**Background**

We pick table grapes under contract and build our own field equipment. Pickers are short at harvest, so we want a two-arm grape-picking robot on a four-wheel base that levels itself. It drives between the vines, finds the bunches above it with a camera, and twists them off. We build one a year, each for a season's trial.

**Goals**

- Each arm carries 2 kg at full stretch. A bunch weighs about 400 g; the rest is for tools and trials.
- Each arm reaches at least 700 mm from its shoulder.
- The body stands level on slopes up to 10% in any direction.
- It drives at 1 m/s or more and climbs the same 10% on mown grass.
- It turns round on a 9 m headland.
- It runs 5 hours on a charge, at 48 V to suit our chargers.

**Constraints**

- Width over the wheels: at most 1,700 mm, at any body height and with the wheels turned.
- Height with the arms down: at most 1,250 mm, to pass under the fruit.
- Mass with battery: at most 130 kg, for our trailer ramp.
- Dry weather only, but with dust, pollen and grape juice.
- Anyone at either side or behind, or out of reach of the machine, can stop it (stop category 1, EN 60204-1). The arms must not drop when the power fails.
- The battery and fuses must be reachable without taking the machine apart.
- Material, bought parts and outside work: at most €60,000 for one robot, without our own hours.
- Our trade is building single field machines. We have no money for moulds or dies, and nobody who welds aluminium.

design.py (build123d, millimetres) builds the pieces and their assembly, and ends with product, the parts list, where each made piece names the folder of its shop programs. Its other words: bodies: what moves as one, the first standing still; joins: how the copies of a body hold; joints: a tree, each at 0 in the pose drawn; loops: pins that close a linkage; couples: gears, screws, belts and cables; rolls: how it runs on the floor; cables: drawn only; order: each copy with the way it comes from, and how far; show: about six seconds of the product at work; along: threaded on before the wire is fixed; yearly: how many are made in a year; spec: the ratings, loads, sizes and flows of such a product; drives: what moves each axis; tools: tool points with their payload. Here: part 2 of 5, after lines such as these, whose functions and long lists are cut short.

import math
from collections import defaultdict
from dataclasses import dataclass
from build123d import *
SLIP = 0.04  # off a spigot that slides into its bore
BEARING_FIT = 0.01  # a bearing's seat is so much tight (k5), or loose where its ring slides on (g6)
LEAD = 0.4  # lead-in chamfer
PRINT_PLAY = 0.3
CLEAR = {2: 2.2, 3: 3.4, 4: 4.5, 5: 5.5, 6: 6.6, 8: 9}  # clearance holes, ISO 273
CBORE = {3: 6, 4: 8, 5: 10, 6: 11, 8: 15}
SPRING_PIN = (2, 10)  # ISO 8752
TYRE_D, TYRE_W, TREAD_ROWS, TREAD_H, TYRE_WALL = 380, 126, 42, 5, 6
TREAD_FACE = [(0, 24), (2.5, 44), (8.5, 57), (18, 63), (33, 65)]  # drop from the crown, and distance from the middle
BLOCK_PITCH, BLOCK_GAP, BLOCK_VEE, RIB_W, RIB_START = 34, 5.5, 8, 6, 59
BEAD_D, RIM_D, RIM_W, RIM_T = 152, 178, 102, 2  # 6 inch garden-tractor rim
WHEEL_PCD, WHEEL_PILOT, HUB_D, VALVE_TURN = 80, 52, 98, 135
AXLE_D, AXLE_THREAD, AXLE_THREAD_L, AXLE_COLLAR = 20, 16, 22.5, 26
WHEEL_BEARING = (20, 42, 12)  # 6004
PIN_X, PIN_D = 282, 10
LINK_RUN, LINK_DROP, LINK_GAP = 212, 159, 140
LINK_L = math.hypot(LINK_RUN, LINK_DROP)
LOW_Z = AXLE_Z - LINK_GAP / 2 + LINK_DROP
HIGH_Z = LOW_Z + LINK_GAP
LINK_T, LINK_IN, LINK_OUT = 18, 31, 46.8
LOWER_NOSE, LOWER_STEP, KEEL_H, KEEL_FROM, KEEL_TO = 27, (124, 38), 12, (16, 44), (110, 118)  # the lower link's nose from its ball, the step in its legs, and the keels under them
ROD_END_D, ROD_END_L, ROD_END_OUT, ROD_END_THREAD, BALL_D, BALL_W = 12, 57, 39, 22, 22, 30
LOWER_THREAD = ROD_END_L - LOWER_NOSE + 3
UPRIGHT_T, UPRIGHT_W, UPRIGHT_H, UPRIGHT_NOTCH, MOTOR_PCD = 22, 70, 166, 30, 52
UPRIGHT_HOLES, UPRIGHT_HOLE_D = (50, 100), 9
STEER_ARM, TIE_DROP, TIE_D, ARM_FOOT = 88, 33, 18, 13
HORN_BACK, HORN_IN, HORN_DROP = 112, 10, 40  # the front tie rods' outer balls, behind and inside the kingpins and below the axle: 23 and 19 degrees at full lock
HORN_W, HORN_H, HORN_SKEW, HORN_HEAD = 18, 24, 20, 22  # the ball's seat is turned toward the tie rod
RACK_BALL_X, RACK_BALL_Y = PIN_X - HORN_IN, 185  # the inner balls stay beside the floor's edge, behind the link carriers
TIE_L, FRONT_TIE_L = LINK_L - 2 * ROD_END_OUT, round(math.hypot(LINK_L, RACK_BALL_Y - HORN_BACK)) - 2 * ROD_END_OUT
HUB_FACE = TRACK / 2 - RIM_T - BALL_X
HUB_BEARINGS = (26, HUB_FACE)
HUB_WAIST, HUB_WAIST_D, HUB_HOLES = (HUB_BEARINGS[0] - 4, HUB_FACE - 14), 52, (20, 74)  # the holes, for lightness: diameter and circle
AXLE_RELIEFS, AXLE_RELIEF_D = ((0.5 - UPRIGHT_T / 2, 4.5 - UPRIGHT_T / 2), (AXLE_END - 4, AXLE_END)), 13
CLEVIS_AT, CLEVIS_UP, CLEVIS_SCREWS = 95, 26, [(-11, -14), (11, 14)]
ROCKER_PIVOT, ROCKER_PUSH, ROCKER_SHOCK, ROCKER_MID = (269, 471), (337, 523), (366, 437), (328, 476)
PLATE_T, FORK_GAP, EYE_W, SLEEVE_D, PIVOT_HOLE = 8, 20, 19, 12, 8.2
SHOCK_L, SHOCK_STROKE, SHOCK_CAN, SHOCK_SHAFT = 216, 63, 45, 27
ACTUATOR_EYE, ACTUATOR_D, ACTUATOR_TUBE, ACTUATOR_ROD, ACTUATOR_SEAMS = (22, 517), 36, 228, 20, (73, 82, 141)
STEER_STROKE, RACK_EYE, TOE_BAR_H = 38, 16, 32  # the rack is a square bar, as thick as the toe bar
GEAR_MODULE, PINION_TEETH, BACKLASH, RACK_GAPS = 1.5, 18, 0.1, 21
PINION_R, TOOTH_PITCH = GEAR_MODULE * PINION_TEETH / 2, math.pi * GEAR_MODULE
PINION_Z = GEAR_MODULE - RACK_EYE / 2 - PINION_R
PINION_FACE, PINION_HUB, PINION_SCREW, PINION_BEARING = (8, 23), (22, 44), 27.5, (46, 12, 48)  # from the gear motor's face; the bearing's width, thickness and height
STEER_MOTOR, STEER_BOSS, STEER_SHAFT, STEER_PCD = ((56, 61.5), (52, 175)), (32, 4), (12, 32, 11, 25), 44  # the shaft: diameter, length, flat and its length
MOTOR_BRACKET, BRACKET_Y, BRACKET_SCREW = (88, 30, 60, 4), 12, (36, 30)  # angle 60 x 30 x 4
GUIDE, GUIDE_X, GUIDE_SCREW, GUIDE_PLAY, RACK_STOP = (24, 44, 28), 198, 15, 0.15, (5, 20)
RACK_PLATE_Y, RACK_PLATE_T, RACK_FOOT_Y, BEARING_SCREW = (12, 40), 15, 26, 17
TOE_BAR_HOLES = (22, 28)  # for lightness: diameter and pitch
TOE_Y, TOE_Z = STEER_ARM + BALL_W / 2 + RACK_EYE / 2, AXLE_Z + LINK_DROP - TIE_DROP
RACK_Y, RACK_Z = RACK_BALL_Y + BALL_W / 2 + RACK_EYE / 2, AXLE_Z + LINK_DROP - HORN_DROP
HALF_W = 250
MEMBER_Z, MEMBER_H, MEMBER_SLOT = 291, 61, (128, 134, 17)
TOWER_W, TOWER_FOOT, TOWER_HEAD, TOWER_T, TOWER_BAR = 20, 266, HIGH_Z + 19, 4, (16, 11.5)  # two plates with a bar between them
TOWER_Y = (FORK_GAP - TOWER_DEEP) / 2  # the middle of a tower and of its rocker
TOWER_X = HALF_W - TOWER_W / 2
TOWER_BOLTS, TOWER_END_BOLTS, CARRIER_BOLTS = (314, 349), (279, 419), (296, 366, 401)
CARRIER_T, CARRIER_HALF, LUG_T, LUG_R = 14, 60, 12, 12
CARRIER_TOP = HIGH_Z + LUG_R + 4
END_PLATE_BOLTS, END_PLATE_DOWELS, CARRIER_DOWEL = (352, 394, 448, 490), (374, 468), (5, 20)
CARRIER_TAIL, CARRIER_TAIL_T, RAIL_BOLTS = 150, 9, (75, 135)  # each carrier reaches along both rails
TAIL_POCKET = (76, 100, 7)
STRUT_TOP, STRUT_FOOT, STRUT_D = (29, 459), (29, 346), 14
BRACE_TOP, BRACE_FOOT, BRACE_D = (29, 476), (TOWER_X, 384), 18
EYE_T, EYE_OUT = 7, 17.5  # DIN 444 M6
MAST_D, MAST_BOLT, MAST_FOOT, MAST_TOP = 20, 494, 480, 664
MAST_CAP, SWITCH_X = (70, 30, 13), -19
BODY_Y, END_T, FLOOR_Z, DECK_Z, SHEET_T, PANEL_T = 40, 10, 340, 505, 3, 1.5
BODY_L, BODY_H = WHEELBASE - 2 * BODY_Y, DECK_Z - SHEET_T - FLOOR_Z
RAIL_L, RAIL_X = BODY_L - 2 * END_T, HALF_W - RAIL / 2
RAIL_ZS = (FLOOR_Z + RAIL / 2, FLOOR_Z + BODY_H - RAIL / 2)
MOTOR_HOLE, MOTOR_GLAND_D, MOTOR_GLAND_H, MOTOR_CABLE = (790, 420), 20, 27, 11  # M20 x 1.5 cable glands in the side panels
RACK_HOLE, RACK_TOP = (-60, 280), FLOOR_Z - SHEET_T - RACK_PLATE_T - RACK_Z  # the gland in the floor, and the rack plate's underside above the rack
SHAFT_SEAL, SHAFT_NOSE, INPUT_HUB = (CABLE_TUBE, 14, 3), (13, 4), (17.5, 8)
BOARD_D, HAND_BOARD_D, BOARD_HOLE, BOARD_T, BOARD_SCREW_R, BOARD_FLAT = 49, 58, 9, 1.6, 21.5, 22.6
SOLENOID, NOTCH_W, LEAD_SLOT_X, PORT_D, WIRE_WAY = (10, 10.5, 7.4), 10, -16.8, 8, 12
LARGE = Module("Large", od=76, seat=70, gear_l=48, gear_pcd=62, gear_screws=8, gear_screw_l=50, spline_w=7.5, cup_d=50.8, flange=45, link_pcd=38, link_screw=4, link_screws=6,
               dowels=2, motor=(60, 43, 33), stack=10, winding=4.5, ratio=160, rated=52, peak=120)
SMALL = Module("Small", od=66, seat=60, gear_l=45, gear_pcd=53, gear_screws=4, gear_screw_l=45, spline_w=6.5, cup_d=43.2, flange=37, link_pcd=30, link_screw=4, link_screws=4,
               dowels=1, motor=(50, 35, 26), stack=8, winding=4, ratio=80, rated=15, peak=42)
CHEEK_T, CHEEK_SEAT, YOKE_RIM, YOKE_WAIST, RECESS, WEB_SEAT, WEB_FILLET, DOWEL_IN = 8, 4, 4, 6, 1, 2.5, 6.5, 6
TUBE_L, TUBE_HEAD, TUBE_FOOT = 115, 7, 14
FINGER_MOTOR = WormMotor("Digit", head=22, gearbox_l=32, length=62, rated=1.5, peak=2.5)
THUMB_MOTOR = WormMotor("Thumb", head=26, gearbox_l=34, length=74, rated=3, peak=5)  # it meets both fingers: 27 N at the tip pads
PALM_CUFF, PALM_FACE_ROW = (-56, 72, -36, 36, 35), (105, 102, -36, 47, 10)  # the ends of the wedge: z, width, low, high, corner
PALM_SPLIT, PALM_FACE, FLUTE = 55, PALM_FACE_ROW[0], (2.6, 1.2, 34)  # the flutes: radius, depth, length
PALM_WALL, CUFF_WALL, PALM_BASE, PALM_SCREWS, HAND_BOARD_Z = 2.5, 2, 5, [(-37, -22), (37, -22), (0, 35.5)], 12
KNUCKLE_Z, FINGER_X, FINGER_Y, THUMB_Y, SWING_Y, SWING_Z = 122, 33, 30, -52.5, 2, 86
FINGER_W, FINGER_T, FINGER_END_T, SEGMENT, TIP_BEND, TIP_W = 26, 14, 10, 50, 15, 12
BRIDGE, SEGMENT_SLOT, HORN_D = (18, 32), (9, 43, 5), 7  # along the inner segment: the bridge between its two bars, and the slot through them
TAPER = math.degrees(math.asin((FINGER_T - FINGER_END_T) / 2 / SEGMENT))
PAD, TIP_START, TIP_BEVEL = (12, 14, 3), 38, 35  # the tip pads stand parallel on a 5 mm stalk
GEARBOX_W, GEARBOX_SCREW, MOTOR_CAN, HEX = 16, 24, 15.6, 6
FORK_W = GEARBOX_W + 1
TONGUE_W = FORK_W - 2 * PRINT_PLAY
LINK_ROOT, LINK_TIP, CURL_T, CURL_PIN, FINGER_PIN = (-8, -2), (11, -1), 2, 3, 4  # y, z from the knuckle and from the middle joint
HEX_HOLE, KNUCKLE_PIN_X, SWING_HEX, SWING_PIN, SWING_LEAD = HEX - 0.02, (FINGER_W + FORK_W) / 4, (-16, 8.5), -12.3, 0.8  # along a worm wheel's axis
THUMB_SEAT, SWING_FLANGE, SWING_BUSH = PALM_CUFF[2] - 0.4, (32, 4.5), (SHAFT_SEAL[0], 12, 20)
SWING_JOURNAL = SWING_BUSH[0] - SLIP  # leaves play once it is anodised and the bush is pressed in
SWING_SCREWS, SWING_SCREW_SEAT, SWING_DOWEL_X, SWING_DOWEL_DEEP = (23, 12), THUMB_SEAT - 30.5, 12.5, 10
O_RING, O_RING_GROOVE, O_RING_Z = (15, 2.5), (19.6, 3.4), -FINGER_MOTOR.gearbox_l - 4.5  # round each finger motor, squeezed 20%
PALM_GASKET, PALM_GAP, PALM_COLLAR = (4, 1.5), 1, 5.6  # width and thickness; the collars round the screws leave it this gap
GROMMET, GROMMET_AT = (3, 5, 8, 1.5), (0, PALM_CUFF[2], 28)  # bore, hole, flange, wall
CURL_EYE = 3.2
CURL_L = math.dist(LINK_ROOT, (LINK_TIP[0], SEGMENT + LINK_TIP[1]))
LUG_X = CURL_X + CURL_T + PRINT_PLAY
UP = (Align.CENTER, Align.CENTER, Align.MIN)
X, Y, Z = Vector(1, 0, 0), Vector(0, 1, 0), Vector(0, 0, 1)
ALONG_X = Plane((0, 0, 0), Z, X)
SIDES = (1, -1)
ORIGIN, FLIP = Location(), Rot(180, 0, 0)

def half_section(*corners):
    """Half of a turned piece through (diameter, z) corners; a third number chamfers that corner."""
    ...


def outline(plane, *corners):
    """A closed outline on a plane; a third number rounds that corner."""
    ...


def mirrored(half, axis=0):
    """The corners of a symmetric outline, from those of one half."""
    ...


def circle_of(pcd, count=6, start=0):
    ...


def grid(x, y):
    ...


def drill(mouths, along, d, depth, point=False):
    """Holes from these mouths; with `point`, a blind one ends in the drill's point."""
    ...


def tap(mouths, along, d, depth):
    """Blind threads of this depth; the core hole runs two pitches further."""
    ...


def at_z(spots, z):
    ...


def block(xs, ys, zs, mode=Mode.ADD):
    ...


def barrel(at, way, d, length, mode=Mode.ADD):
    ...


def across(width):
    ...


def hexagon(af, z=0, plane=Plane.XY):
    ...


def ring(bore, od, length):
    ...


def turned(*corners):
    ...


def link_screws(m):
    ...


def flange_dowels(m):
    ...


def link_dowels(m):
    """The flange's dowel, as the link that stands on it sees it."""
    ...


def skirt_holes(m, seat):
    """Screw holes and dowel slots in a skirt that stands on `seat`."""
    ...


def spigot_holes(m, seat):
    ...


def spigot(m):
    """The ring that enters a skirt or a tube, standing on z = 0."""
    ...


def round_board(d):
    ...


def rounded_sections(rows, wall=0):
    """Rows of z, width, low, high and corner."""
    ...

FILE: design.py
def make_tube_foot():
    m = LARGE
    with BuildPart() as foot:
        revolve(half_section((WIRE_WAY, -TUBE_FOOT), (m.flange, -TUBE_FOOT, LEAD), (m.flange, 1.5 - TUBE_FOOT), (m.od, 1.5 - TUBE_FOOT, 9), (m.od, 0), *spigot(m),
                             (m.room, -6), (WIRE_WAY, -6)), Axis.Z)
        drill(at_z(link_screws(m), 0), -Z, m.link_screw, TUBE_FOOT)
        drill(at_z(flange_dowels(m), 0), -Z, m.link_screw, TUBE_FOOT)
        spigot_holes(m, ORIGIN)
    return foot.part


def make_upper_arm_tube():
    with BuildPart() as tube:
        revolve(half_section((LARGE.seat, 0, LEAD), (LARGE.od, 0, LEAD), (LARGE.od, TUBE_L, LEAD), (LARGE.seat, TUBE_L, LEAD)), Axis.Z)
        for end in (ORIGIN, Pos(0, 0, TUBE_L) * FLIP):
            skirt_holes(LARGE, end)
    return tube.part


# ---------------------------------------------------------------- hands

KNUCKLES = {"finger 1": (Pos(FINGER_X, FINGER_Y, KNUCKLE_Z), FINGER_MOTOR, -1), "finger 2": (Pos(-FINGER_X, FINGER_Y, KNUCKLE_Z), FINGER_MOTOR, 1),
            "thumb": (Pos(0, THUMB_Y, KNUCKLE_Z) * Rot(0, 0, 180), THUMB_MOTOR, 1)}  # place, motor, and the side of the curling link
FINGERS = ("finger 1", "finger 2")
SWING = Pos(0, SWING_Y, SWING_Z) * Rot(0, 0, -90)
SWING_OUT = SWING * Rot(-90, 0, 0)  # its y points to the wrist
SWING_SEAT = Pos(0, THUMB_SEAT + SWING_FLANGE[1] + PRINT_PLAY, SWING_Z) * Rot(-90, 0, 0)  # the mouth of the thumb's bearing, with z into the block


def palm_row(z):
    """A section of the straight wedge from the cuff to the knuckles."""
    share = (z - PALM_CUFF[0]) / (PALM_FACE - PALM_CUFF[0])
    return tuple(a + (b - a) * share for a, b in zip(PALM_CUFF, PALM_FACE_ROW))


def wedge(start, end, wall=0, mode=Mode.ADD):
    loft(rounded_sections([palm_row(start), palm_row(end)], wall), ruled=True, mode=mode)


def make_palm_shell():
    """Its floor sits on the wrist's flange; behind that, a cuff turns round the last joint."""
    with BuildPart() as room:
        wedge(PALM_BASE, PALM_SPLIT, PALM_WALL)
        for x, y in PALM_SCREWS:
            barrel((x * 1.08, y * 1.08, PALM_BASE + 10), Z, 18, PALM_SPLIT, Mode.SUBTRACT)
        for s in SIDES:
            barrel((s * BOARD_SCREW_R, 0, 0), Z, 5, HAND_BOARD_Z, Mode.SUBTRACT)
        barrel((0, 0, 0), Z, WIRE_WAY + 4, HAND_BOARD_Z - 3, Mode.SUBTRACT)  # a dam round the wire way
    with BuildPart() as shell:
        wedge(PALM_CUFF[0], PALM_SPLIT - PALM_GAP)
        wedge(PALM_CUFF[0], -RECESS, CUFF_WALL, Mode.SUBTRACT)
        add(room.part, mode=Mode.SUBTRACT)
        for collar in at_z(PALM_SCREWS, PALM_SPLIT):
            barrel(collar, -Z, PALM_COLLAR, PALM_GAP)
        barrel((0, 0, 0), -Z, SMALL.flange + PRINT_PLAY, RECESS, Mode.SUBTRACT)
        drill([(0, 0, 0)], Z, WIRE_WAY, HAND_BOARD_Z)
        drill(at_z(link_screws(SMALL), 0), Z, CLEAR[SMALL.link_screw], PALM_BASE)
        drill(at_z(link_dowels(SMALL), 0), Z, SMALL.link_screw, PALM_BASE)
        drill(at_z(PALM_SCREWS, PALM_SPLIT), -Z, 2.3, 9.5)
        drill([(s * BOARD_SCREW_R, 0, HAND_BOARD_Z) for s in SIDES], -Z, 1.7, 6.5)
        barrel(GROMMET_AT, Y, GROMMET[2] + 5, PALM_WALL)
        drill([GROMMET_AT], Y, GROMMET[1], GROMMET[3])
        drill([Vector(GROMMET_AT) + Y * GROMMET[3]], Y, GROMMET[2] + 1, 2 * PALM_WALL)
    return shell.part


def make_palm_gasket():
    (_, width, low, high, corner), (band, t) = palm_row(PALM_SPLIT), PALM_GASKET
    with BuildPart() as gasket:
        with BuildSketch():
            with Locations((0, (low + high) / 2)):
                RectangleRounded(width, high - low, corner)
                RectangleRounded(width - 2 * band, high - low - 2 * band, corner - band, mode=Mode.SUBTRACT)
            with Locations(*PALM_SCREWS):
                Circle(PALM_COLLAR / 2 + band + 0.7)
        extrude(amount=t)
        plate_holes(PALM_SCREWS, PALM_COLLAR + 0.4)
    return gasket.part


def make_o_ring():
    with BuildPart() as o_ring:
        Torus(sum(O_RING) / 2, O_RING[1] / 2)
    return o_ring.part


def make_grommet():
    bore, hole, od, t = GROMMET
    return turned((bore, t, 0.3), (od, t, LEAD), (od, 0), (hole, 0), (hole, -t), (od, -t), (od, -2 * t, LEAD), (bore, -2 * t, 0.3))


def motor_socket(place, motor, access, sealed=False):
    """The pocket of a worm gear motor and the seat of its screw; a sealed one has an O-ring's groove, and a drain above it."""
    r, floor = motor.head / 2, -motor.gearbox_l - 1
    with BuildPart(mode=Mode.PRIVATE) as pocket:
        block(across(GEARBOX_W + PRINT_PLAY), (-r - PRINT_PLAY, r), (floor, r + PRINT_PLAY))
        barrel((0, 0, floor), -Z, MOTOR_CAN + 0.5, motor.length + floor + 8)
        barrel((0, r, -GEARBOX_SCREW), Y, CLEAR[3], 3)
        barrel((0, r + 3, -GEARBOX_SCREW), Y, 6.5, access)
        if sealed:
            barrel((0, 0, O_RING_Z - O_RING_GROOVE[1] / 2), Z, *O_RING_GROOVE)
            barrel((0, r - 1, floor + 1.5), Y, 2.5, access + 4)
    add(place * pocket.part, mode=Mode.SUBTRACT)


def link_lug(place, side):
    """The fixed eye of a digit's curling link."""
    (y, z), root = LINK_ROOT, PALM_FACE - KNUCKLE_Z - 4
    with BuildPart(mode=Mode.PRIVATE) as lug:
        extrude(outline(Plane.YZ.offset(side * LUG_X), (y - 7, root), (y + 9, root), (y + 4, z + 4.5, 3.5), (y - 4, z + 4.5, 3.5)), side * 5.7)
        drill([(0, y, z)], X * side, CURL_PIN, FINGER_W)
    add(place * lug.part)


def make_knuckle_block():
    w, h, seat, (bore, bush, bush_l), seal_l = GEARBOX_W, FINGER_MOTOR.head, SWING_SEAT.position, SWING_BUSH, SHAFT_SEAL[2] + PRINT_PLAY
    middle, _, _, high, _ = palm_row((PALM_SPLIT + PALM_FACE) / 2)
    slope = math.degrees(math.atan2(PALM_FACE_ROW[3] - high, PALM_FACE - middle))
    with BuildPart() as room:
        wedge(PALM_SPLIT, PALM_FACE - 4, PALM_WALL)
        for s in SIDES:
            block((s * (FINGER_X - w / 2 - 4), s * 60), (FINGER_Y - h / 2 - 3, 60), (KNUCKLE_Z + O_RING_Z - 4, PALM_FACE), Mode.SUBTRACT)
        block(across(h + 6), (SWING_Y - w / 2 - 3, SWING_Y + w / 2 + 3), (PALM_SPLIT, PALM_FACE), Mode.SUBTRACT)
        block(across(bush + 10), (-60, SWING_Y), (SWING_Z - bush, PALM_FACE), Mode.SUBTRACT)
        barrel(seat + Y * PALM_WALL, -Y, SWING_FLANGE[0] + 6, 20, Mode.SUBTRACT)
        barrel((0, SWING_Y, SWING_Z - GEARBOX_SCREW), X, 10.5, 60, Mode.SUBTRACT)  # shuts the way to the swing motor's screw off from the inside
        for x, y in PALM_SCREWS:
            barrel((x * 1.1, y * 1.1, PALM_SPLIT), Z, 19, PALM_FACE, Mode.SUBTRACT)
    with BuildPart() as knuckles:
        wedge(PALM_SPLIT, PALM_FACE)
        add(room.part, mode=Mode.SUBTRACT)
        with BuildSketch(Plane.XY.offset(PALM_FACE)):  # gripping ribs
            with Locations((0, -9)):
                with GridLocations(10, 1, 7, 1):
                    SlotOverall(40, 6, rotation=90)
        extrude(amount=2)
        with Locations(Pos(0, high + FLUTE[0] - FLUTE[1], middle) * Rot(-slope, 0, 0)):  # flutes on the back of the hand
            with GridLocations(10, 1, 4, 1):
                Cylinder(FLUTE[0], FLUTE[2], mode=Mode.SUBTRACT)
        for place, motor, side in map(KNUCKLES.get, FINGERS):
            motor_socket(place, motor, 8, sealed=True)
            link_lug(place, side)
        motor_socket(SWING, FINGER_MOTOR, 50)
        drill([seat], -Y, SWING_FLANGE[0] + 1, SWING_FLANGE[1] + 2)  # the thumb's bearing
        drill([seat], Y, SHAFT_SEAL[1] - 0.1, seal_l)
        drill([seat], Y, bush, seal_l + bush_l)  # H7, for a plain bush 10 x 12
        drill([seat], Y, bore + 0.6, SWING_Y - seat.Y)
        barrel((0, SWING_Y, SWING_Z), Y, 7.3, 20, Mode.SUBTRACT)
        drill(at_z(PALM_SCREWS, PALM_FACE), -Z, 6.4, PALM_FACE - PALM_SPLIT - 5)
        drill(at_z(PALM_SCREWS, PALM_SPLIT), Z, 3.2, 5)
    return knuckles.part


def make_thumb_carrier():
    (place, motor, side), back = KNUCKLES["thumb"], THUMB_Y - THUMB_MOTOR.head / 2 - 5
    rows = [(KNUCKLE_Z - motor.length, 22, THUMB_Y - 11, THUMB_SEAT - 4, 10), (SWING_Z - 12, 34, back + 1, THUMB_SEAT, 5), (PALM_FACE - 6, 46, back, THUMB_SEAT, 5),
            (PALM_FACE, 46, back, THUMB_SEAT, 5)]
    screws = [(x, SWING_SCREW_SEAT, SWING_Z + z) for x, z in grid(*SWING_SCREWS)]
    with BuildPart() as carrier:
        loft(rounded_sections(rows), ruled=True)
        motor_socket(place, motor, 8)
        link_lug(place, side)
        drill([place.position - X * FINGER_W], X, HEX + 1.5, 2 * FINGER_W)  # the knuckle shaft passes the lug
        drill(screws, -Y, CBORE[3], 8)
        drill(screws, Y, CLEAR[3], THUMB_SEAT - SWING_SCREW_SEAT + 1)
        drill([(SWING_DOWEL_X, THUMB_SEAT, SWING_Z)], -Y, 3, SWING_DOWEL_DEEP)
        with BuildSketch(Plane.XZ.offset(-THUMB_SEAT)):  # the second dowel only clocks it
            with Locations((-SWING_DOWEL_X, SWING_Z)):
                SlotOverall(4, 3 + PRINT_PLAY)
        extrude(amount=SWING_DOWEL_DEEP, mode=Mode.SUBTRACT)
    return carrier.part


def make_inner_segment():
    """An open frame: two slotted bars and a bridge. It straddles the motor's head, tight on the hexagon shaft, and the outer segment."""
    start, end, width = SEGMENT_SLOT
    ends, lean = ((0, FINGER_T / 2), (SEGMENT, FINGER_END_T / 2)), math.radians(TAPER)
    with BuildPart() as segment:
        extrude(outline(Plane.YZ, *mirrored([(r * math.cos(lean), z + r * math.sin(lean)) for z, r in ends])), FINGER_W / 2, both=True)
        for z, r in ends:
            barrel((-FINGER_W / 2, 0, z), X, 2 * r, FINGER_W)
        with BuildSketch(Plane.YZ):
            with Locations((0, (start + end) / 2)):
                SlotOverall(end - start, width, rotation=90)
        extrude(amount=FINGER_W / 2, both=True, mode=Mode.SUBTRACT)
        for zs in ((-FINGER_T, BRIDGE[0]), (BRIDGE[1], SEGMENT + FINGER_T)):
            block(across(FORK_W), across(2 * FINGER_T), zs, Mode.SUBTRACT)
        extrude(hexagon(HEX_HOLE, 0, ALONG_X), FINGER_W, both=True, mode=Mode.SUBTRACT)
        drill([(KNUCKLE_PIN_X, -FINGER_T, 0)], Y, SPRING_PIN[0], 2 * FINGER_T)
        drill([(-FINGER_W / 2, 0, SEGMENT)], X, FINGER_PIN, FINGER_W)
    return segment.part


def make_outer_segment():
    """A slim, open claw; the curling link pushes on the bar across its heel."""
    r, bent = FINGER_END_T / 2, Rot(TIP_BEND, 0, 0)
    heel, tip = Vector(*LINK_TIP).rotate(Axis.Z, -TIP_BEND), (SEGMENT - TIP_START) * math.tan(math.radians(TIP_BEVEL)) - r
    with BuildPart() as segment:
        extrude(bent * outline(Plane.YZ, (-r, 0), (0, -r + 1), (heel.X, heel.Y - 2), (heel.X + HORN_D / 2 - 0.3, heel.Y), (tip + 5, TIP_START, 20), (tip + 2, SEGMENT + 1, 1), (tip, SEGMENT),
                               (-r, TIP_START)), TONGUE_W / 2, both=True)
        extrude(bent * outline(Plane.XZ, *mirrored([(TONGUE_W / 2 + 1, -2 * r), (TONGUE_W / 2 + 1, 0), (TIP_W / 2, TIP_START), (TIP_W / 2, SEGMENT + r)])), 4 * r, both=True, mode=Mode.INTERSECT)
        barrel((-TONGUE_W / 2, 0, 0), X, 2 * r + 1, TONGUE_W)
        barrel((-FINGER_W / 2, *LINK_TIP), X, HORN_D, FINGER_W)
        extrude(bent * outline(Plane.YZ, (3 - r, 7, 2), (heel.X - 0.5, 5, 2), (tip + 2, TIP_START - 3, 1.5), (3 - r, TIP_START - 3, 1.5)), FINGER_W, both=True, mode=Mode.SUBTRACT)
        drill([(-FINGER_W / 2, 0, 0)], X, FINGER_PIN + 0.1, FINGER_W)
        drill([(-FINGER_W / 2, *LINK_TIP)], X, CURL_PIN, FINGER_W)
    return segment.part


def make_curling_link():
    with BuildPart() as link:
        with BuildSketch():
            SlotCenterPoint((CURL_L / 2, 0), (0, 0), HORN_D)
            with Locations((0, 0), (CURL_L, 0)):
                Circle(CURL_EYE / 2, mode=Mode.SUBTRACT)
        extrude(amount=CURL_T)
    return link.part


def make_finger_pad():
    """Runs from y = 0 toward the fingertip."""
    with BuildPart() as pad:
        with BuildSketch():
            RectangleRounded(*PAD[:2], 3, align=(Align.CENTER, Align.MIN))
        extrude(amount=PAD[2])
    return pad.part


def make_knuckle_shaft():
    with BuildPart() as shaft:
        extrude(hexagon(HEX), FINGER_W / 2, both=True)
        drill([(0, HEX / 2, KNUCKLE_PIN_X)], -Y, SPRING_PIN[0], HEX)
    return shaft.part


def make_swing_shaft():
    """Its flange carries the thumb, its journal takes the pinch, and its hexagon end only the torque."""
    (od, t), face, journal = SWING_FLANGE, SWING_Y - THUMB_SEAT, SWING_JOURNAL
    with BuildPart() as shaft:
        revolve(half_section((0, SWING_HEX[1]), (journal, SWING_HEX[1], SWING_LEAD), (journal, face - t), (od, face - t, LEAD), (od, face, LEAD), (0, face)), Axis.Z)
        extrude(hexagon(HEX, SWING_HEX[0]), SWING_HEX[1] - SWING_HEX[0])
        drill([(0, HEX / 2, SWING_PIN)], -Y, SPRING_PIN[0], HEX)
        drill(at_z(grid(*SWING_SCREWS) + both((SWING_DOWEL_X, 0)), face), -Z, 3, t)
    return shaft.part


def make_swing_bush():
    bore, od, length = SWING_BUSH
    return ring(bore + SLIP, od + 0.04, length)


def make_digit_motor(m):
    w, h, l = GEARBOX_W, m.head, m.gearbox_l
    with BuildPart() as motor:
        block(across(w), across(h), (-l, 0))
        barrel((-w / 2, 0, 0), X, h, w)
        revolve(half_section((0, -l), (MOTOR_CAN, -l), (MOTOR_CAN, -m.length, 0.8), (0, -m.length)), Axis.Z)
        barrel((-w / 2, 0, 0), X, 11.1, w, Mode.SUBTRACT)
        barrel((-3.05, 0, 0), X, h - 3.9, 6.1, Mode.SUBTRACT)
        drill([(0, h / 2, -GEARBOX_SCREW)], -Y, 3, 7)
    return motor.part


def make_digit_worm_wheel(m):
    with BuildPart() as wheel:
        barrel((-GEARBOX_W / 2, 0, 0), X, 11, GEARBOX_W)
        barrel((-3, 0, 0), X, m.head - 4, 6)
        extrude(hexagon(HEX + 0.03, 0, ALONG_X), FINGER_W, both=True, mode=Mode.SUBTRACT)
    return wheel.part


def make_link_rivet():  # the grooves as a plain oversize
    return turned((0, -8), (CURL_PIN + 0.04, -8, 0.3), (CURL_PIN + 0.04, 0), (5.2, 0), (5.2, 1.8, 1), (0, 1.8))


def make_finger_pin():
    knurl, end = FINGER_PIN + 0.08, FINGER_W / 2  # the knurl's mean diameter
    return turned((0, -end), (FINGER_PIN, -end, LEAD), (FINGER_PIN, FORK_W / 2), (knurl, FORK_W / 2), (knurl, end, LEAD), (0, end))


def make_hand_board():
    return round_board(HAND_BOARD_D)


# ---------------------------------------------------------------- bulkheads; flat pieces lie in x, y as they are cut

def plate_holes(spots, d):
    with Locations(*spots):
        Hole(d / 2)


def both(*spots):
    return [(s * x, y) for x, y in spots for s in (SIDES if x else (1,))]


def make_cross_member():
    top, lug, (slot_x, slot_l, slot_w) = MEMBER_Z + MEMBER_H, MEMBER_Z - 18, MEMBER_SLOT
    edge = HALF_W - TOWER_W
    half = [(10, lug - 12, 9), (14, MEMBER_Z, 8), (HALF_W, MEMBER_Z, 2), (HALF_W, BRACE_FOOT[1] + 11, 4), (edge, BRACE_FOOT[1] + 11, 4), (edge, top + 19, 3), (edge - 11, top + 19, 4),
            (edge - 17, top, 8), (STRUT_FOOT[0] + 13, top, 6), (STRUT_FOOT[0], top + 8, 9), (STRUT_FOOT[0] - 13, top, 6)]
    with BuildPart() as member:
        extrude(outline(Plane.XY, *mirrored(half)), PLATE_T)
        with BuildSketch():
            with Locations(*both((slot_x, MEMBER_Z + MEMBER_H / 2))):
                SlotOverall(slot_l, slot_w)
        extrude(amount=PLATE_T, mode=Mode.SUBTRACT)
        plate_holes([(0, lug)], 10)  # towing eye
        plate_holes(both(STRUT_FOOT, BRACE_FOOT, *[(TOWER_X, z) for z in TOWER_BOLTS]), CLEAR[6])
    return member.part


def make_centre_plate():
    half = [(39, STRUT_TOP[1] - 10, 7), (41, BRACE_TOP[1] + 5, 10), (23, MAST_BOLT + 5, 6), (36, ACTUATOR_EYE[1] - 3, 9), (31, ACTUATOR_EYE[1] + 12, 9), (0, ACTUATOR_EYE[1] + 17, 20)]
    with BuildPart() as plate:
        extrude(outline(Plane.XY, *mirrored(half)), PLATE_T)
        plate_holes(both(STRUT_TOP, BRACE_TOP), CLEAR[6])
        plate_holes(both(ACTUATOR_EYE, (0, MAST_BOLT)), PIVOT_HOLE)
    return plate.part


def make_rocker_plate():
    eyes = (ROCKER_PIVOT, ROCKER_PUSH, ROCKER_SHOCK)
    with BuildPart() as rocker:
        with BuildSketch() as star:
            for eye in eyes:
                SlotCenterPoint((Vector(eye) + Vector(ROCKER_MID)) / 2, eye, 23)
            fillet(star.vertices().sort_by_distance((*ROCKER_MID, 0))[:3], 34)
        extrude(amount=PLATE_T)
        plate_holes(eyes, PIVOT_HOLE)
        plate_holes([ROCKER_MID], CLEAR[6])
    return rocker.part


TOWER_HOLES = [BRACE_FOOT, *[(TOWER_X, z) for z in TOWER_BOLTS + TOWER_END_BOLTS]]


def make_tower_plate():
    """Its head leans out to the rocker's pivot."""
    (px, pz), edge = ROCKER_PIVOT, HALF_W - TOWER_W
    with BuildPart() as plate:
        extrude(outline(Plane.XY, (edge, TOWER_FOOT, 6), (HALF_W, TOWER_FOOT), (HALF_W, TOWER_HEAD, 5), (px + 20, pz, 11), (px, pz + 20, 11), (edge, TOWER_HEAD, 20)), TOWER_T)
        plate_holes([ROCKER_PIVOT], SLEEVE_D + 2)
        plate_holes(TOWER_HOLES, CLEAR[6])
    return plate.part


def make_tower_bar():
    """Keeps a tower's plates apart, and takes the link carrier's screws."""
    width, t = TOWER_BAR
    with BuildPart() as bar:
        block((HALF_W - width, HALF_W), (TOWER_FOOT + 3, TOWER_HEAD - 6), (0, t))
        plate_holes(TOWER_HOLES, CLEAR[6])
        drill([(HALF_W, z, t / 2) for z in CARRIER_BOLTS], -X, 6, width)
    return bar.part


def make_link_carrier():
    """Carries a corner's links and its tower; the tail, at +y, is dowelled to the end plate and bolted to both rails."""
    face, seam, front, top = HALF_W + CARRIER_T, BODY_Y + END_T / 2, BODY_Y - 2, FLOOR_Z + BODY_H
    with BuildPart() as carrier:
        with BuildSketch(Plane.YZ.offset(HALF_W)):
            with Locations((0, LOW_Z + LINK_GAP / 2)):
                RectangleRounded(2 * CARRIER_HALF, LINK_GAP + 2 * (CARRIER_TOP - HIGH_Z), 3)
                with GridLocations(46, 1, 2, 1):
                    RectangleRounded(28, LINK_GAP - 20, 9, mode=Mode.SUBTRACT)
        extrude(amount=CARRIER_T)
        extrude(outline(Plane.YZ.offset(HALF_W), (front, LOW_Z), (CARRIER_HALF, LOW_Z), (CARRIER_HALF, FLOOR_Z, 9), (CARRIER_TAIL, FLOOR_Z, 3), (CARRIER_TAIL, top, 3), (front, top, 3),
                        (front, CARRIER_TOP, 9), (0, CARRIER_TOP), (front, HIGH_Z)), CARRIER_TAIL_T)
        with BuildSketch(Plane.YZ.offset(HALF_W + CARRIER_TAIL_T)):
            with Locations((sum(RAIL_BOLTS) / 2, FLOOR_Z + BODY_H / 2)):
                RectangleRounded(*TAIL_POCKET[:2], 12)
        extrude(amount=-TAIL_POCKET[2], mode=Mode.SUBTRACT)
        for z in (LOW_Z, HIGH_Z):
            for y in (-CARRIER_HALF, CARRIER_HALF - LUG_T):
                block((face, PIN_X), (y, y + LUG_T), (z - LUG_R, z + LUG_R))
                barrel((PIN_X, y, z), Y, 2 * LUG_R, LUG_T)
            drill([(PIN_X, -CARRIER_HALF, z)], Y, PIN_D, 2 * CARRIER_HALF)
        drill([(face, TOWER_Y, z) for z in CARRIER_BOLTS], -X, CLEAR[6], CARRIER_T)
        drill([(face, y, z) for y in RAIL_BOLTS for z in RAIL_ZS], -X, CLEAR[8], CARRIER_T)
        drill([(face, seam, z) for z in END_PLATE_BOLTS], -X, CLEAR[6], CARRIER_T)
        drill([(face, seam, z) for z in END_PLATE_DOWELS], -X, CARRIER_DOWEL[0], CARRIER_T)
    return carrier.part


def make_opposite_link_carrier():
    return mirror(make_link_carrier(), Plane.XZ)

def tapped_rod(d, length, thread, depth):
    with BuildPart() as rod:
        Cylinder(d / 2, length, align=UP)
        tap([(0, 0, 0)], Z, thread, depth)
        tap([(0, 0, length)], -Z, thread, depth)
    return rod.part


def make_strut():
    return tapped_rod(STRUT_D, round(math.dist(STRUT_TOP, STRUT_FOOT)) - 2 * EYE_OUT, 6, 18)


def make_brace():
    return tapped_rod(BRACE_D, round(math.dist(BRACE_TOP, BRACE_FOOT)) - 2 * EYE_OUT, 6, 18)


def make_eye_bolt():
    """DIN 444 M6 x 30: the eye lies along y, the shank along +z."""
    with BuildPart() as bolt:
        barrel((0, -EYE_T / 2, 0), Y, 14, EYE_T)
        Cylinder(3, 30, align=UP)
        drill([(0, -EYE_T, 0)], Y, 6.1, 2 * EYE_T)
    return bolt.part


def make_spacer(length):
    return ring(6.4, 10, length)


def make_pivot_sleeve():
    return turned((PIVOT_HOLE, 0), (SLEEVE_D - SLIP, 0, 0.3), (SLEEVE_D - SLIP, FORK_GAP, 0.3), (PIVOT_HOLE, FORK_GAP))


def make_rocker_bush():
    return ring(SLEEVE_D, SLEEVE_D + 2.04, TOWER_T)


def make_mast():
    with BuildPart() as mast:
        barrel((0, 0, MAST_FOOT), Z, MAST_D, MAST_TOP - MAST_FOOT)
        drill([(0, -MAST_D / 2, MAST_BOLT)], Y, PIVOT_HOLE, MAST_D)
        tap([(0, 0, MAST_TOP)], -Z, 5, 12)
    return mast.part


def make_mast_cap():
    l, w, h = MAST_CAP
    with BuildPart() as cap:
        with BuildSketch(Plane.XY.offset(3)):
            RectangleRounded(l, w, 8)
        extrude(amount=-h)
        fillet(cap.edges().group_by(Axis.Z)[-1], 2)
        with BuildSketch():
            RectangleRounded(l - 6, MAST_D + PRINT_PLAY, 4)
        extrude(amount=-h, mode=Mode.SUBTRACT)
        plate_holes([(0, 0)], CLEAR[5])
        plate_holes([(SWITCH_X, 0)], 6.2)
        drill([(-l / 2, 0, -5)], X, 5, l)
        block(across(46), (0, w / 2 - 1.6), (-h, 0), Mode.SUBTRACT)  # a lead passes behind the mast
    return cap.part


def make_run_switch():
    with BuildPart() as switch:
        block(across(13), across(8), (-13, -3))
        block(across(10), across(0.8), (-18, -13))
        barrel((0, 0, -3), Z, 6, 8)
        barrel((0, 0, 5), Z, 3, 9.7)
    return switch.part


def panel_nut(d, af, high):
    with BuildPart() as nut:
        extrude(hexagon(af), high)
        Hole(d / 2)
    return nut.part


def make_switch_nut():
    return panel_nut(6, 8, 1.6)


def make_isolator_nut():
    return panel_nut(22, 27, 5)


def make_motor_gland_nut():
    return panel_nut(MOTOR_GLAND_D, 26, 6)


# ---------------------------------------------------------------- corners

def a_link(edge, windows, pocket, thread_l):
    """x runs from the pivot pin to the ball; two legs meet in a nose that takes the rod end."""
    start, end, width, deep = pocket
    extrude(outline(Plane.XY, *mirrored([(-10, LINK_OUT), *edge], 1)), LINK_T / 2, both=True)
    for window in windows:
        extrude(outline(Plane.XY, *mirrored(window, 1)), LINK_T, both=True, mode=Mode.SUBTRACT)
    with BuildSketch(Plane.XY.offset(LINK_T / 2)) as slots:
        with Locations(*[((start + end) / 2, s * (LINK_IN + LINK_OUT) / 2) for s in SIDES]):
            SlotOverall(end - start, width)
    extrude(slots.sketch, -deep, mode=Mode.SUBTRACT)
    drill([(0, -LINK_OUT, 0)], Y, PIN_D + 2, 2 * LINK_OUT)
    tap([(edge[-1][0], 0, 0)], -X, ROD_END_D, thread_l)


def make_upper_link():
    nose = LINK_L - ROD_END_OUT
    with BuildPart() as link:
        a_link([(128, LINK_OUT, 60), (nose - 14, 11, 20), (nose, 11, 2)], [[(-20, LINK_IN), (126, LINK_IN, 45), (204, 0, 8)]], (18, 114, 8, 10), ROD_END_THREAD)
    return link.part


def make_lower_link():
    """Deep under the shock; its legs then step in, and run on into the upright's fork."""
    nose, (step, waist), under = LINK_L - LOWER_NOSE, LOWER_STEP, -LINK_T / 2
    keel = [(10, 0), (10, under), (KEEL_FROM[0], under, 12), (KEEL_FROM[1], under - KEEL_H, 20), (KEEL_TO[0], under - KEEL_H, 3), (KEEL_TO[1], under, 7), (step, under), (step, 0)]
    with BuildPart() as link:
        for y in (LINK_OUT, -LINK_IN):
            extrude(outline(Plane.XZ.offset(-y), *keel), LINK_OUT - LINK_IN)
        a_link([(step, LINK_OUT), (step + LINK_OUT - waist, waist, 8), (nose - 22, LINK_T / 2, 20), (nose, LINK_T / 2, 2)],
               [[(-20, LINK_IN), (CLEVIS_AT - 20, LINK_IN, 12)], [(CLEVIS_AT + 20, LINK_IN + 1, 7), (209, 0, 7)]], (34, 110, 10, 22), LOWER_THREAD)
        plate_holes([(CLEVIS_AT + x, y) for x, y in CLEVIS_SCREWS], CLEAR[5])
    return link.part


def make_link_bush():
    return turned((PIN_D + 0.03, -1), (18, -1), (18, 0), (PIN_D + 2.04, 0), (PIN_D + 2.04, 15, 0.3), (PIN_D + 0.03, 15))


def make_link_pin():
    """Shoulder screw, ISO 7379."""
    length = 2 * CARRIER_HALF
    with BuildPart() as pin:
        revolve(half_section((0, -length - 13), (8, -length - 13), (8, -length), (PIN_D - 0.03, -length, LEAD), (PIN_D - 0.03, 0), (16, 0), (16, 7, 0.6), (0, 7)), Axis.Z)
        extrude(hexagon(5, 7), -4, mode=Mode.SUBTRACT)
    return pin.part


def make_shock_clevis():
    up, half = CLEVIS_UP - LINK_T / 2, FORK_GAP / 2 + PLATE_T
    with BuildPart() as clevis:
        extrude(outline(Plane.XZ, *mirrored([(17, 0), (17, up - 2, 6), (7, up + 11, 8)])), half, both=True)
        block(across(40), across(FORK_GAP), (4, 40), Mode.SUBTRACT)
        drill([(0, -half, up)], Y, PIVOT_HOLE, 2 * half)
        tap(at_z(CLEVIS_SCREWS, 0), Z, 5, 9)
    return clevis.part


def make_upright():
    """x is the wheel's axis; the steering arm's edge is at +y."""
    t, w = UPRIGHT_T / 2, UPRIGHT_W / 2
    quarter = [(BALL_W / 2, UPRIGHT_NOTCH, 6), (BALL_W / 2, UPRIGHT_H / 2, 2), (w, UPRIGHT_H / 2, 4)]
    motor_holes = [(-t, y, z) for y, z in circle_of(MOTOR_PCD)]
    with BuildPart() as upright:
        extrude(outline(Plane.YZ, *mirrored(mirrored(quarter, 1))), t, both=True)
        drill([(-t, 0, 0)], X, AXLE_D, UPRIGHT_T)
        drill(motor_holes, X, CBORE[6], 7)
        drill(motor_holes, X, CLEAR[6], UPRIGHT_T)
        drill([(-t, y, z) for y, z in grid(*UPRIGHT_HOLES)], X, UPRIGHT_HOLE_D, UPRIGHT_T)
        drill([(0, w, s * LINK_GAP / 2) for s in SIDES], -Y, PIVOT_HOLE, w)
        drill([(0, -w, s * LINK_GAP / 2) for s in SIDES], Y, 8, w)
        tap([(0, w, s * TIE_DROP) for s in SIDES], -Y, 8, 14)
    return upright.part


def make_steering_arm():
    """Holds a rear wheel's toe."""
    root, tip = UPRIGHT_W / 2, STEER_ARM - BALL_W / 2
    with BuildPart() as arm:
        extrude(outline(Plane.YZ, (root, -TIE_DROP - 16), (tip, -TIE_DROP - 11, 3), (tip, 12 - TIE_DROP, 5), (root + ARM_FOOT, TIE_DROP - 14, 8),
                        (root + ARM_FOOT, TIE_DROP + 16, 5), (root, TIE_DROP + 16)), 10, both=True)
        drill([(0, root, s * TIE_DROP) for s in SIDES], Y, PIVOT_HOLE, STEER_ARM)
        drill([(-10, root + 14, -10)], X, 14, 20)
    return arm.part


def make_right_steering_arm():
    """Its horn leans inward and its tie rod is swept back, so that the inner wheel turns further than the outer one."""
    root, back, low = UPRIGHT_W / 2, UPRIGHT_W / 2 + ARM_FOOT, -HORN_DROP - HORN_H / 2
    seat = Pos(-HORN_IN, HORN_BACK, -HORN_DROP) * Rot(0, 0, -HORN_SKEW) * Pos(0, -BALL_W / 2)
    corner = lambda x, y, r: (*tuple((seat * Pos(x, y)).position)[:2], r)
    head = [corner(HORN_W / 2, 0, 1.5), corner(-HORN_W / 2, 0, 1.5), corner(-HORN_W / 2, -HORN_HEAD, 12)]
    with BuildPart() as arm:
        extrude(outline(Plane.YZ, (root, low), (back, low), (back, TIE_DROP + 16, 5), (root, TIE_DROP + 16)), 10, both=True)
        extrude(outline(Plane.XY.offset(low), (0, root), (0, back), (-19, back, 7), *head, (-33, root, 12)), HORN_H)
        drill([(0, root, s * TIE_DROP) for s in SIDES], Y, PIVOT_HOLE, ARM_FOOT)
        tap([seat.position], -seat.y_axis.direction, 8, 17)
    return arm.part


def make_left_steering_arm():
    return mirror(make_right_steering_arm(), Plane.YZ)


def make_tie_rod():
    return tapped_rod(TIE_D, TIE_L, ROD_END_D, ROD_END_THREAD)


def make_front_tie_rod():
    return tapped_rod(TIE_D, FRONT_TIE_L, ROD_END_D, ROD_END_THREAD)


def make_rod_end():
    """The ball's bore lies along y, the stud along +z."""
    with BuildPart() as body:
        barrel((0, -5.25, 0), Y, 30, 10.5)
        barrel((0, 0, BALL_D / 2 + 1), Z, ROD_END_D, ROD_END_L - BALL_D / 2 - 1)
        Sphere(BALL_D / 2 + 0.03, rotation=(90, 0, 0), mode=Mode.SUBTRACT)
    return body.part


def make_rod_end_ball():
    with BuildPart() as ball:
        Sphere(BALL_D / 2, rotation=(90, 0, 0))
        barrel((0, -BALL_W / 2, 0), Y, 11.5, BALL_W)
        for s in SIDES:
            barrel((0, s * BALL_W / 2, 0), Y * -s, 15, 2.5)
        drill([(0, -BALL_W / 2, 0)], Y, 8.05, BALL_W)
    return ball.part


def eye():
    """The bushed eye of a shock or an actuator, at the origin, its pin along y."""
    barrel((0, -EYE_W / 2, 0), Y, 20, EYE_W)
    drill([(0, -EYE_W, 0)], Y, SLEEVE_D, 2 * EYE_W)


def make_shock_can():
    with BuildPart() as can:
        revolve(half_section((0, 7), (18, 7), (18, 24), (SHOCK_CAN + 2, 24, 4), (SHOCK_CAN + 2, 44), (SHOCK_CAN, 45), (SHOCK_CAN, 108), (SHOCK_CAN - 5, 112), (SHOCK_CAN - 5, 124, 2),
                             (SHOCK_SHAFT + 0.1, 124), (SHOCK_SHAFT + 0.1, 108), (38.1, 108), (38.1, 100 - SHOCK_STROKE), (0, 100 - SHOCK_STROKE)), Axis.Z)
        for z in (58, 72, 98):  # rings round the air sleeve
            revolve(half_section((SHOCK_CAN + 1, z - 1.5), (SHOCK_CAN - 2, z), (SHOCK_CAN + 1, z + 1.5)), Axis.Z, mode=Mode.SUBTRACT)
        barrel((0, 0, 32), -X, 8, 36)  # air valve
        eye()
    return can.part


def make_shock_shaft():
    piston = SHOCK_L - 108
    with BuildPart() as shaft:
        revolve(half_section((0, 7), (15, 7), (15, 23), (SHOCK_SHAFT, 23, 3), (SHOCK_SHAFT, piston), (38, piston), (38, piston + 8), (0, piston + 8)), Axis.Z)
        eye()
    return shaft.part


def make_actuator_body():
    """z runs along the rod; the motor lies beside the tube, at -x."""
    r = ACTUATOR_D / 2
    seams = [corner for z in ACTUATOR_SEAMS for corner in ((ACTUATOR_D, z - 1), (ACTUATOR_D - 2, z), (ACTUATOR_D, z + 1))]
    with BuildPart() as body:
        block((-51, r), across(ACTUATOR_D + 3), (19, 70))
        fillet(body.edges(), 4)
        with BuildSketch(Plane.XY.offset(70)):
            RectangleRounded(ACTUATOR_D - 1, ACTUATOR_D - 4, 9)
        extrude(amount=ACTUATOR_TUBE - 70)
        revolve(Pos(-r - 19, 0) * half_section((0, 40), (ACTUATOR_D, 40, 3), *seams, (ACTUATOR_D, 150, 3), (0, 150)), Axis((-r - 19, 0, 0), Z))
        with BuildSketch(Plane.XY.offset(26)):  # seam of the gearbox lid
            with Locations(((r - 51) / 2, 0)):
                Rectangle(r + 53, ACTUATOR_D + 5)
                RectangleRounded(r + 50, ACTUATOR_D + 2, 3.5, mode=Mode.SUBTRACT)
        extrude(amount=0.8, mode=Mode.SUBTRACT)
        for s in SIDES:  # screw heads on the tube
            barrel((-5, s * (r - 3), 79), Y * s, 6, 2.5)
        barrel((0, 0, 7), Z, 18, 13)
        barrel((0, 0, ACTUATOR_TUBE), -Z, ACTUATOR_ROD + 0.1, 145, Mode.SUBTRACT)
        eye()
    return body.part


def make_actuator_rod():
    with BuildPart() as rod:
        revolve(half_section((0, 7), (18, 7), (18, 22), (ACTUATOR_ROD, 26), (ACTUATOR_ROD, 180), (0, 180)), Axis.Z)
        eye()
    return rod.part


def make_cable_tie():
    with BuildPart() as tie:
        with BuildSketch():
            RectangleRounded(ACTUATOR_D + 1.4, ACTUATOR_D - 1.6, 10.2)
            RectangleRounded(ACTUATOR_D - 1, ACTUATOR_D - 4, 9, mode=Mode.SUBTRACT)
        extrude(amount=4.8)
    return tie.part


def make_stub_axle():
    """z = 0 is the middle of the upright."""
    t, seat, neck, ((a, b), (c, d)) = UPRIGHT_T / 2, AXLE_D - BEARING_FIT, AXLE_RELIEF_D, AXLE_RELIEFS
    return turned((0, a - AXLE_THREAD_L), (AXLE_THREAD, a - AXLE_THREAD_L, 1.3), (AXLE_THREAD, a), (neck, a), (neck, b), (AXLE_D - SLIP, b, LEAD), (AXLE_D - SLIP, t), (AXLE_COLLAR, t),
                  (AXLE_COLLAR, HUB_BEARINGS[0]), (seat, HUB_BEARINGS[0]), (seat, c, LEAD), (neck, c), (neck, d), (AXLE_THREAD, d), (AXLE_THREAD, d + AXLE_THREAD_L, 1.3),
                  (0, d + AXLE_THREAD_L))


def make_bearing_spacer():
    length = HUB_BEARINGS[1] - HUB_BEARINGS[0] - WHEEL_BEARING[2]
    return turned((21, 0), (25, 0, LEAD), (25, length, LEAD), (21, length))


def make_front_hub():
    (inner, outer), (_, seat, w), (a, b) = HUB_BEARINGS, WHEEL_BEARING, HUB_WAIST
    with BuildPart() as hub:
        revolve(half_section((seat - 0.01, inner - 10, LEAD), (HUB_D, inner - 10, 2), (HUB_D, a), (HUB_WAIST_D, a), (HUB_WAIST_D, b), (HUB_D, b), (HUB_D, HUB_FACE, 1),
                             (WHEEL_PILOT - 0.1, HUB_FACE), (WHEEL_PILOT - 0.1, outer + w, 1), (seat - 0.01, outer + w, LEAD), (seat - 0.01, outer), (seat - 5, outer), (seat - 5, inner + w),
                             (seat - 0.01, inner + w)), Axis.Z)
        drill(at_z(circle_of(WHEEL_PCD, 4), HUB_FACE), -Z, 8, 14)
        drill(at_z(circle_of(HUB_HOLES[1], 4, 45), HUB_FACE), -Z, HUB_HOLES[0], 14)
    return hub.part


def make_wheel_motor():
    t = UPRIGHT_T / 2
    with BuildPart() as motor:
        revolve(half_section((0, -t), (AXLE_D - SLIP, -t, LEAD), (AXLE_D - SLIP, t), (HUB_D + 4, t, 5), (HUB_D + 4, 60), (HUB_D, 62), (HUB_D + 4, 64), (HUB_D + 4, HUB_FACE - 15, 3),
                             (60.1, HUB_FACE - 15), (60.1, HUB_FACE - 25), (76.1, HUB_FACE - 25), (76.1, HUB_FACE - 40), (0, HUB_FACE - 40)), Axis.Z)
        drill(at_z(circle_of(MOTOR_PCD, start=90), t), Z, 6, 14)
    return motor.part


def make_wheel_motor_flange():
    with BuildPart() as flange:
        revolve(half_section((0, HUB_FACE - 39.95), (76, HUB_FACE - 39.95), (76, HUB_FACE - 25.05), (60, HUB_FACE - 25.05), (60, HUB_FACE - 14), (HUB_D, HUB_FACE - 14), (HUB_D, HUB_FACE, 1),
                             (WHEEL_PILOT - 0.1, HUB_FACE), (WHEEL_PILOT - 0.1, HUB_FACE + 12, 2), (0, HUB_FACE + 12)), Axis.Z)
        drill(at_z(circle_of(WHEEL_PCD, 4), HUB_FACE), -Z, 8, 14)
    return flange.part


def make_rim():
    """Two pressed halves back to back."""
    w, t, well = RIM_W / 2, RIM_T, BEAD_D - 22
    half = [(WHEEL_PILOT, t), (well - 2 * t, t, 5), (well - 2 * t, w - 30), (BEAD_D - 2 * t, w - 20), (BEAD_D - 2 * t, w + t, 2), (RIM_D - 8, w + t), (RIM_D - 2, w + 6),
            (RIM_D, w + 4), (RIM_D - 6, w), (BEAD_D, w), (BEAD_D, w - 21.5), (well, w - 31.5)]
    with BuildPart() as rim:
        revolve(half_section(*mirrored(half, 1)), Axis.Z)
        drill(at_z(circle_of(WHEEL_PCD, 4), t), -Z, CLEAR[8], 2 * t)
        barrel((*circle_of(well - 9, 1, VALVE_TURN)[0], 14), (*circle_of(-0.6, 1, VALVE_TURN)[0], 1), 7, 32)  # the valve faces outward, between two bolts
    return rim.part


def tread_block(middle):
    """A chevron between two zigzag grooves; those on the shoulder fork into two ribs."""
    half = (math.pi * TYRE_D / TREAD_ROWS - BLOCK_GAP) / 2
    vee = lambda z: BLOCK_VEE * (abs(min(z, 1.5 * BLOCK_PITCH) % BLOCK_PITCH / BLOCK_PITCH * 2 - 1) - 0.5)
    stations = [middle + s * (BLOCK_PITCH - BLOCK_GAP) / 2 for s in (-1, 0, 1)]
    side = [(half, z) for z in stations if z < RIB_START]
    if stations[-1] > RIB_START:
        side += [(1.5 * RIB_W, TREAD_FACE[-1][1] + 1), (RIB_W / 2, TREAD_FACE[-1][1] + 1), (RIB_W / 2, RIB_START)]
    return outline(Plane.YZ.offset(TYRE_D / 2 + 1), *[(vee(z) + y, z) for y, z in mirrored(side)])


def make_tyre():
    """Turf tyre with square shoulders: rows of broad chevron blocks, laid like bricks."""
    r, bead, (deep, edge) = TYRE_D / 2, RIM_W / 2, TREAD_FACE[-1]
    crown = lambda under: mirrored([(r - TREAD_H - drop - under, z * (TYRE_W / 2 - under) / edge) for drop, z in reversed(TREAD_FACE)], 1)
    with BuildSketch(Plane.XZ) as carcass:
        for wall, mode in ((0, Mode.ADD), (TYRE_WALL, Mode.SUBTRACT)):
            with BuildLine():
                Polyline(*crown(wall))
                for s, widest in zip(SIDES, (crown(wall)[0], crown(wall)[-1])):
                    foot = (RIM_D / 2 - 2, s * (bead - wall))
                    TangentArc(widest, foot, tangent=(-1, 0))
                    Line(foot, (BEAD_D / 2, foot[1]))
                Line((BEAD_D / 2, foot[1]), (BEAD_D / 2, -foot[1]))
            make_face(mode=mode)
    face = mirrored([(r - drop, z) for drop, z in reversed(TREAD_FACE)], 1)
    band = Rot(0, 0, 180) * Solid.revolve(outline(Plane.XZ, *face, *reversed(crown(TYRE_WALL / 2))), 360, Axis.Z)
    blocks = []
    for k in range(5):
        shape = (Solid.extrude(tread_block(k * BLOCK_PITCH / 2), X * -deep) & band).solid()
        blocks += [Rot(0, 0, 360 * row / TREAD_ROWS) * one for one in ([shape, shape.mirror(Plane.XY)] if k else [shape]) for row in range(k % 2, TREAD_ROWS, 2)]
    with BuildPart() as tyre:
        revolve(Rot(0, 0, 180 / TREAD_ROWS) * carcass.sketch, Axis.Z)
        add(blocks, clean=False)
    return tyre.part


MOTOR_FACE = BRACKET_Y + MOTOR_BRACKET[3]
BEARING_Y = MOTOR_FACE - PINION_HUB[1] + PINION_BEARING[1] / 2 - 1
GUIDE_SCREWS, BEARING_SCREWS = grid(2 * GUIDE_X, 2 * GUIDE_SCREW), both((BEARING_SCREW, BEARING_Y))
RACK_STOP_X = GUIDE_X + GUIDE[0] / 2 + STEER_STROKE + RACK_STOP[0] / 2 + 0.1


def make_rack_plate():
    """x runs along the rack. It is screwed through the floor to the lower rails; its tabs carry the guides and the pinion's bearing."""
    (front, back), (width, length, _), (bearing, t, _) = RACK_PLATE_Y, GUIDE, PINION_BEARING
    tab = [(GUIDE_X - width / 2, front, 5), (GUIDE_X - width / 2, -length / 2, 3), (GUIDE_X + width / 2, -length / 2, 3), (GUIDE_X + width / 2, front, 5)]
    half = [(bearing / 2, BEARING_Y - t / 2, 3), (bearing / 2, front, 5), *tab, (RAIL_X + 14, front, 5), (RAIL_X + 14, back, 5)]
    with BuildPart() as plate:
        extrude(outline(Plane.XY, *mirrored(half)), RACK_PLATE_T)
        plate_holes(both((RAIL_X, RACK_FOOT_Y)), CLEAR[8])
        plate_holes(GUIDE_SCREWS + BEARING_SCREWS + both(BRACKET_SCREW), 5)
        plate_holes([(x, y - RACK_Y) for name in ("Converter 24 V", "Converter 12 V", "Fuse block") for x, y in unit_screws(name)], CLEAR[4])  # room for the tips of the screws in the floor
    return plate.part


def make_rack_guide():
    """The rack slides in its square bore, along x."""
    width, length, height = GUIDE
    with BuildPart() as guide:
        block(across(width), across(length), (RACK_TOP - height, RACK_TOP))
        Box(width, RACK_EYE + GUIDE_PLAY, RACK_EYE + GUIDE_PLAY, mode=Mode.SUBTRACT)
        drill([(0, s * GUIDE_SCREW, RACK_TOP) for s in SIDES], -Z, CLEAR[5], height)
    return guide.part


def make_pinion_bearing():
    """Carries the pinion's hub, so that the tooth load stays off the gear motor; its tongue lies on the rack's back and keeps the teeth in mesh."""
    width, t, height = PINION_BEARING
    low, under, tip = RACK_TOP - height, RACK_EYE / 2 + GUIDE_PLAY, RACK_EYE / 2 - BEARING_Y
    with BuildPart() as bearing:
        extrude(outline(Plane.YZ, (-t / 2, low), (t / 2, low), (t / 2, under, 7), (tip - 1, under), (tip, under + 1), (tip, RACK_TOP - 1), (tip - 1, RACK_TOP), (-t / 2, RACK_TOP)), width / 2, both=True)
        drill([(0, -t / 2, PINION_Z)], Y, PINION_HUB[0], t)
        drill([(s * BEARING_SCREW, 0, RACK_TOP) for s in SIDES], -Z, CLEAR[5], height)
    return bearing.part


def make_motor_bracket():
    """An angle with its corner on the x axis; it hangs under the rack plate."""
    (width, foot, leg, t), (x, y), drop = MOTOR_BRACKET, BRACKET_SCREW, RACK_TOP - PINION_Z
    with BuildPart() as bracket:
        block(across(width), (0, foot), (0, t))
        block(across(width), (0, t), (0, leg))
        drill([(0, 0, drop)], Y, STEER_BOSS[0] + 0.1, t)
        drill([(u, 0, drop + v) for u, v in circle_of(STEER_PCD, 4, 45)], Y, CLEAR[5], t)
        drill(at_z(both((x, y - BRACKET_Y)), 0), Z, CLEAR[5], t)
    return bracket.part


def make_steering_motor():
    """Its face is z = 0; the gearbox, then the motor with its encoder, lie behind it."""
    (gearbox, gearbox_l), (can, length), (boss, boss_h) = *STEER_MOTOR, STEER_BOSS
    with BuildPart() as motor:
        revolve(half_section((STEER_SHAFT[0] + SLIP, boss_h), (boss, boss_h, LEAD), (boss, 0), (gearbox, 0, 1), (gearbox, -gearbox_l, 1), (can, -gearbox_l), (can, -length, 2), (0, -length),
                             (0, -24.05), (24.1, -24.05), (24.1, -19.95), (STEER_SHAFT[0] + SLIP, -19.95)), Axis.Z)
        drill(at_z(circle_of(STEER_PCD, 4, 45), 0), -Z, 5, 10)
    return motor.part


def make_steering_shaft():
    d, length, flat, flat_l = STEER_SHAFT
    with BuildPart() as shaft:
        revolve(half_section((0, -24), (24, -24), (24, -20), (d, -20), (d, length, LEAD), (0, length)), Axis.Z)
        block(across(d), (-d, d / 2 - flat), (length - flat_l, length), Mode.SUBTRACT)
    return shaft.part


def make_pinion():
    """On the gear motor's shaft, with one tooth at +y; the flat of its bore and its set screw lie opposite."""
    (d, _, flat, _), (start, end), (hub, hub_end) = STEER_SHAFT, PINION_FACE, PINION_HUB
    base, involute = PINION_R * math.cos(math.radians(20)), lambda a: math.tan(a) - a
    half = lambda r: (TOOTH_PITCH - BACKLASH) / (4 * PINION_R) + involute(math.radians(20)) - involute(math.acos(min(1, base / r)))
    at = lambda r, s, k: circle_of(2 * r, 1, 90 + 360 * k / PINION_TEETH + s * math.degrees(half(r)))[0]
    root, tip = PINION_R - 1.25 * GEAR_MODULE, PINION_R + GEAR_MODULE
    with BuildPart() as pinion:
        with BuildSketch(Plane.XY.offset(start)):
            with BuildLine():
                for k in range(PINION_TEETH):
                    for s in SIDES:
                        Line(at(root, s, k), at(base, s, k))
                        ThreePointArc(*[at(r, s, k) for r in (base, PINION_R, tip)])
                    Line(at(tip, -1, k), at(tip, 1, k))
                    Line(at(root, 1, k), at(root, -1, k + 1))
            make_face()
        extrude(amount=end - start)
        revolve(half_section((0, end), (hub - 0.1, end), (hub - 0.1, hub_end, LEAD), (0, hub_end)), Axis.Z)
        with BuildSketch():
            Circle((d + SLIP) / 2)
            split(bisect_by=Plane.XZ.offset(flat - d / 2 + SLIP / 2), keep=Keep.BOTTOM)
        extrude(amount=hub_end, mode=Mode.SUBTRACT)
        drill([(0, -hub / 2, PINION_SCREW)], Y, 4, hub / 2)
    return pinion.part


def make_rack_bar():
    """Its teeth point down; a pin near each end stops against a guide."""
    under, deep, slant = -RACK_EYE / 2, 2.25 * GEAR_MODULE, math.tan(math.radians(20))
    gap = outline(Plane.XZ, *mirrored([(TOOTH_PITCH / 4 + GEAR_MODULE * slant, under), (TOOTH_PITCH / 4 - 1.25 * GEAR_MODULE * slant, under + deep)]))
    with BuildPart() as bar:
        Box(2 * RACK_BALL_X + 24, RACK_EYE, RACK_EYE)
        extrude([Pos(TOOTH_PITCH * (k - RACK_GAPS // 2)) * gap for k in range(RACK_GAPS)], RACK_EYE, both=True, mode=Mode.SUBTRACT)
        drill([(s * RACK_BALL_X, under, 0) for s in SIDES], Y, 8, RACK_EYE)
        drill([(s * RACK_STOP_X, under, 0) for s in SIDES], Y, RACK_STOP[0], RACK_EYE)
    return bar.part


def make_toe_bar():
    top = FLOOR_Z - SHEET_T - TOE_Z
    with BuildPart() as bar:
        block(across(2 * PIN_X + 24), across(RACK_EYE), (top - TOE_BAR_H, top))
        drill([(s * PIN_X, -RACK_EYE / 2, 0) for s in SIDES], Y, 8, RACK_EYE)
        drill([(s * RAIL_X, 0, top) for s in SIDES], -Z, CLEAR[8], TOE_BAR_H)
        drill([(k * TOE_BAR_HOLES[1], -RACK_EYE / 2, top - TOE_BAR_H / 2) for k in range(-7, 8)], Y, TOE_BAR_HOLES[0], RACK_EYE)
    return bar.part
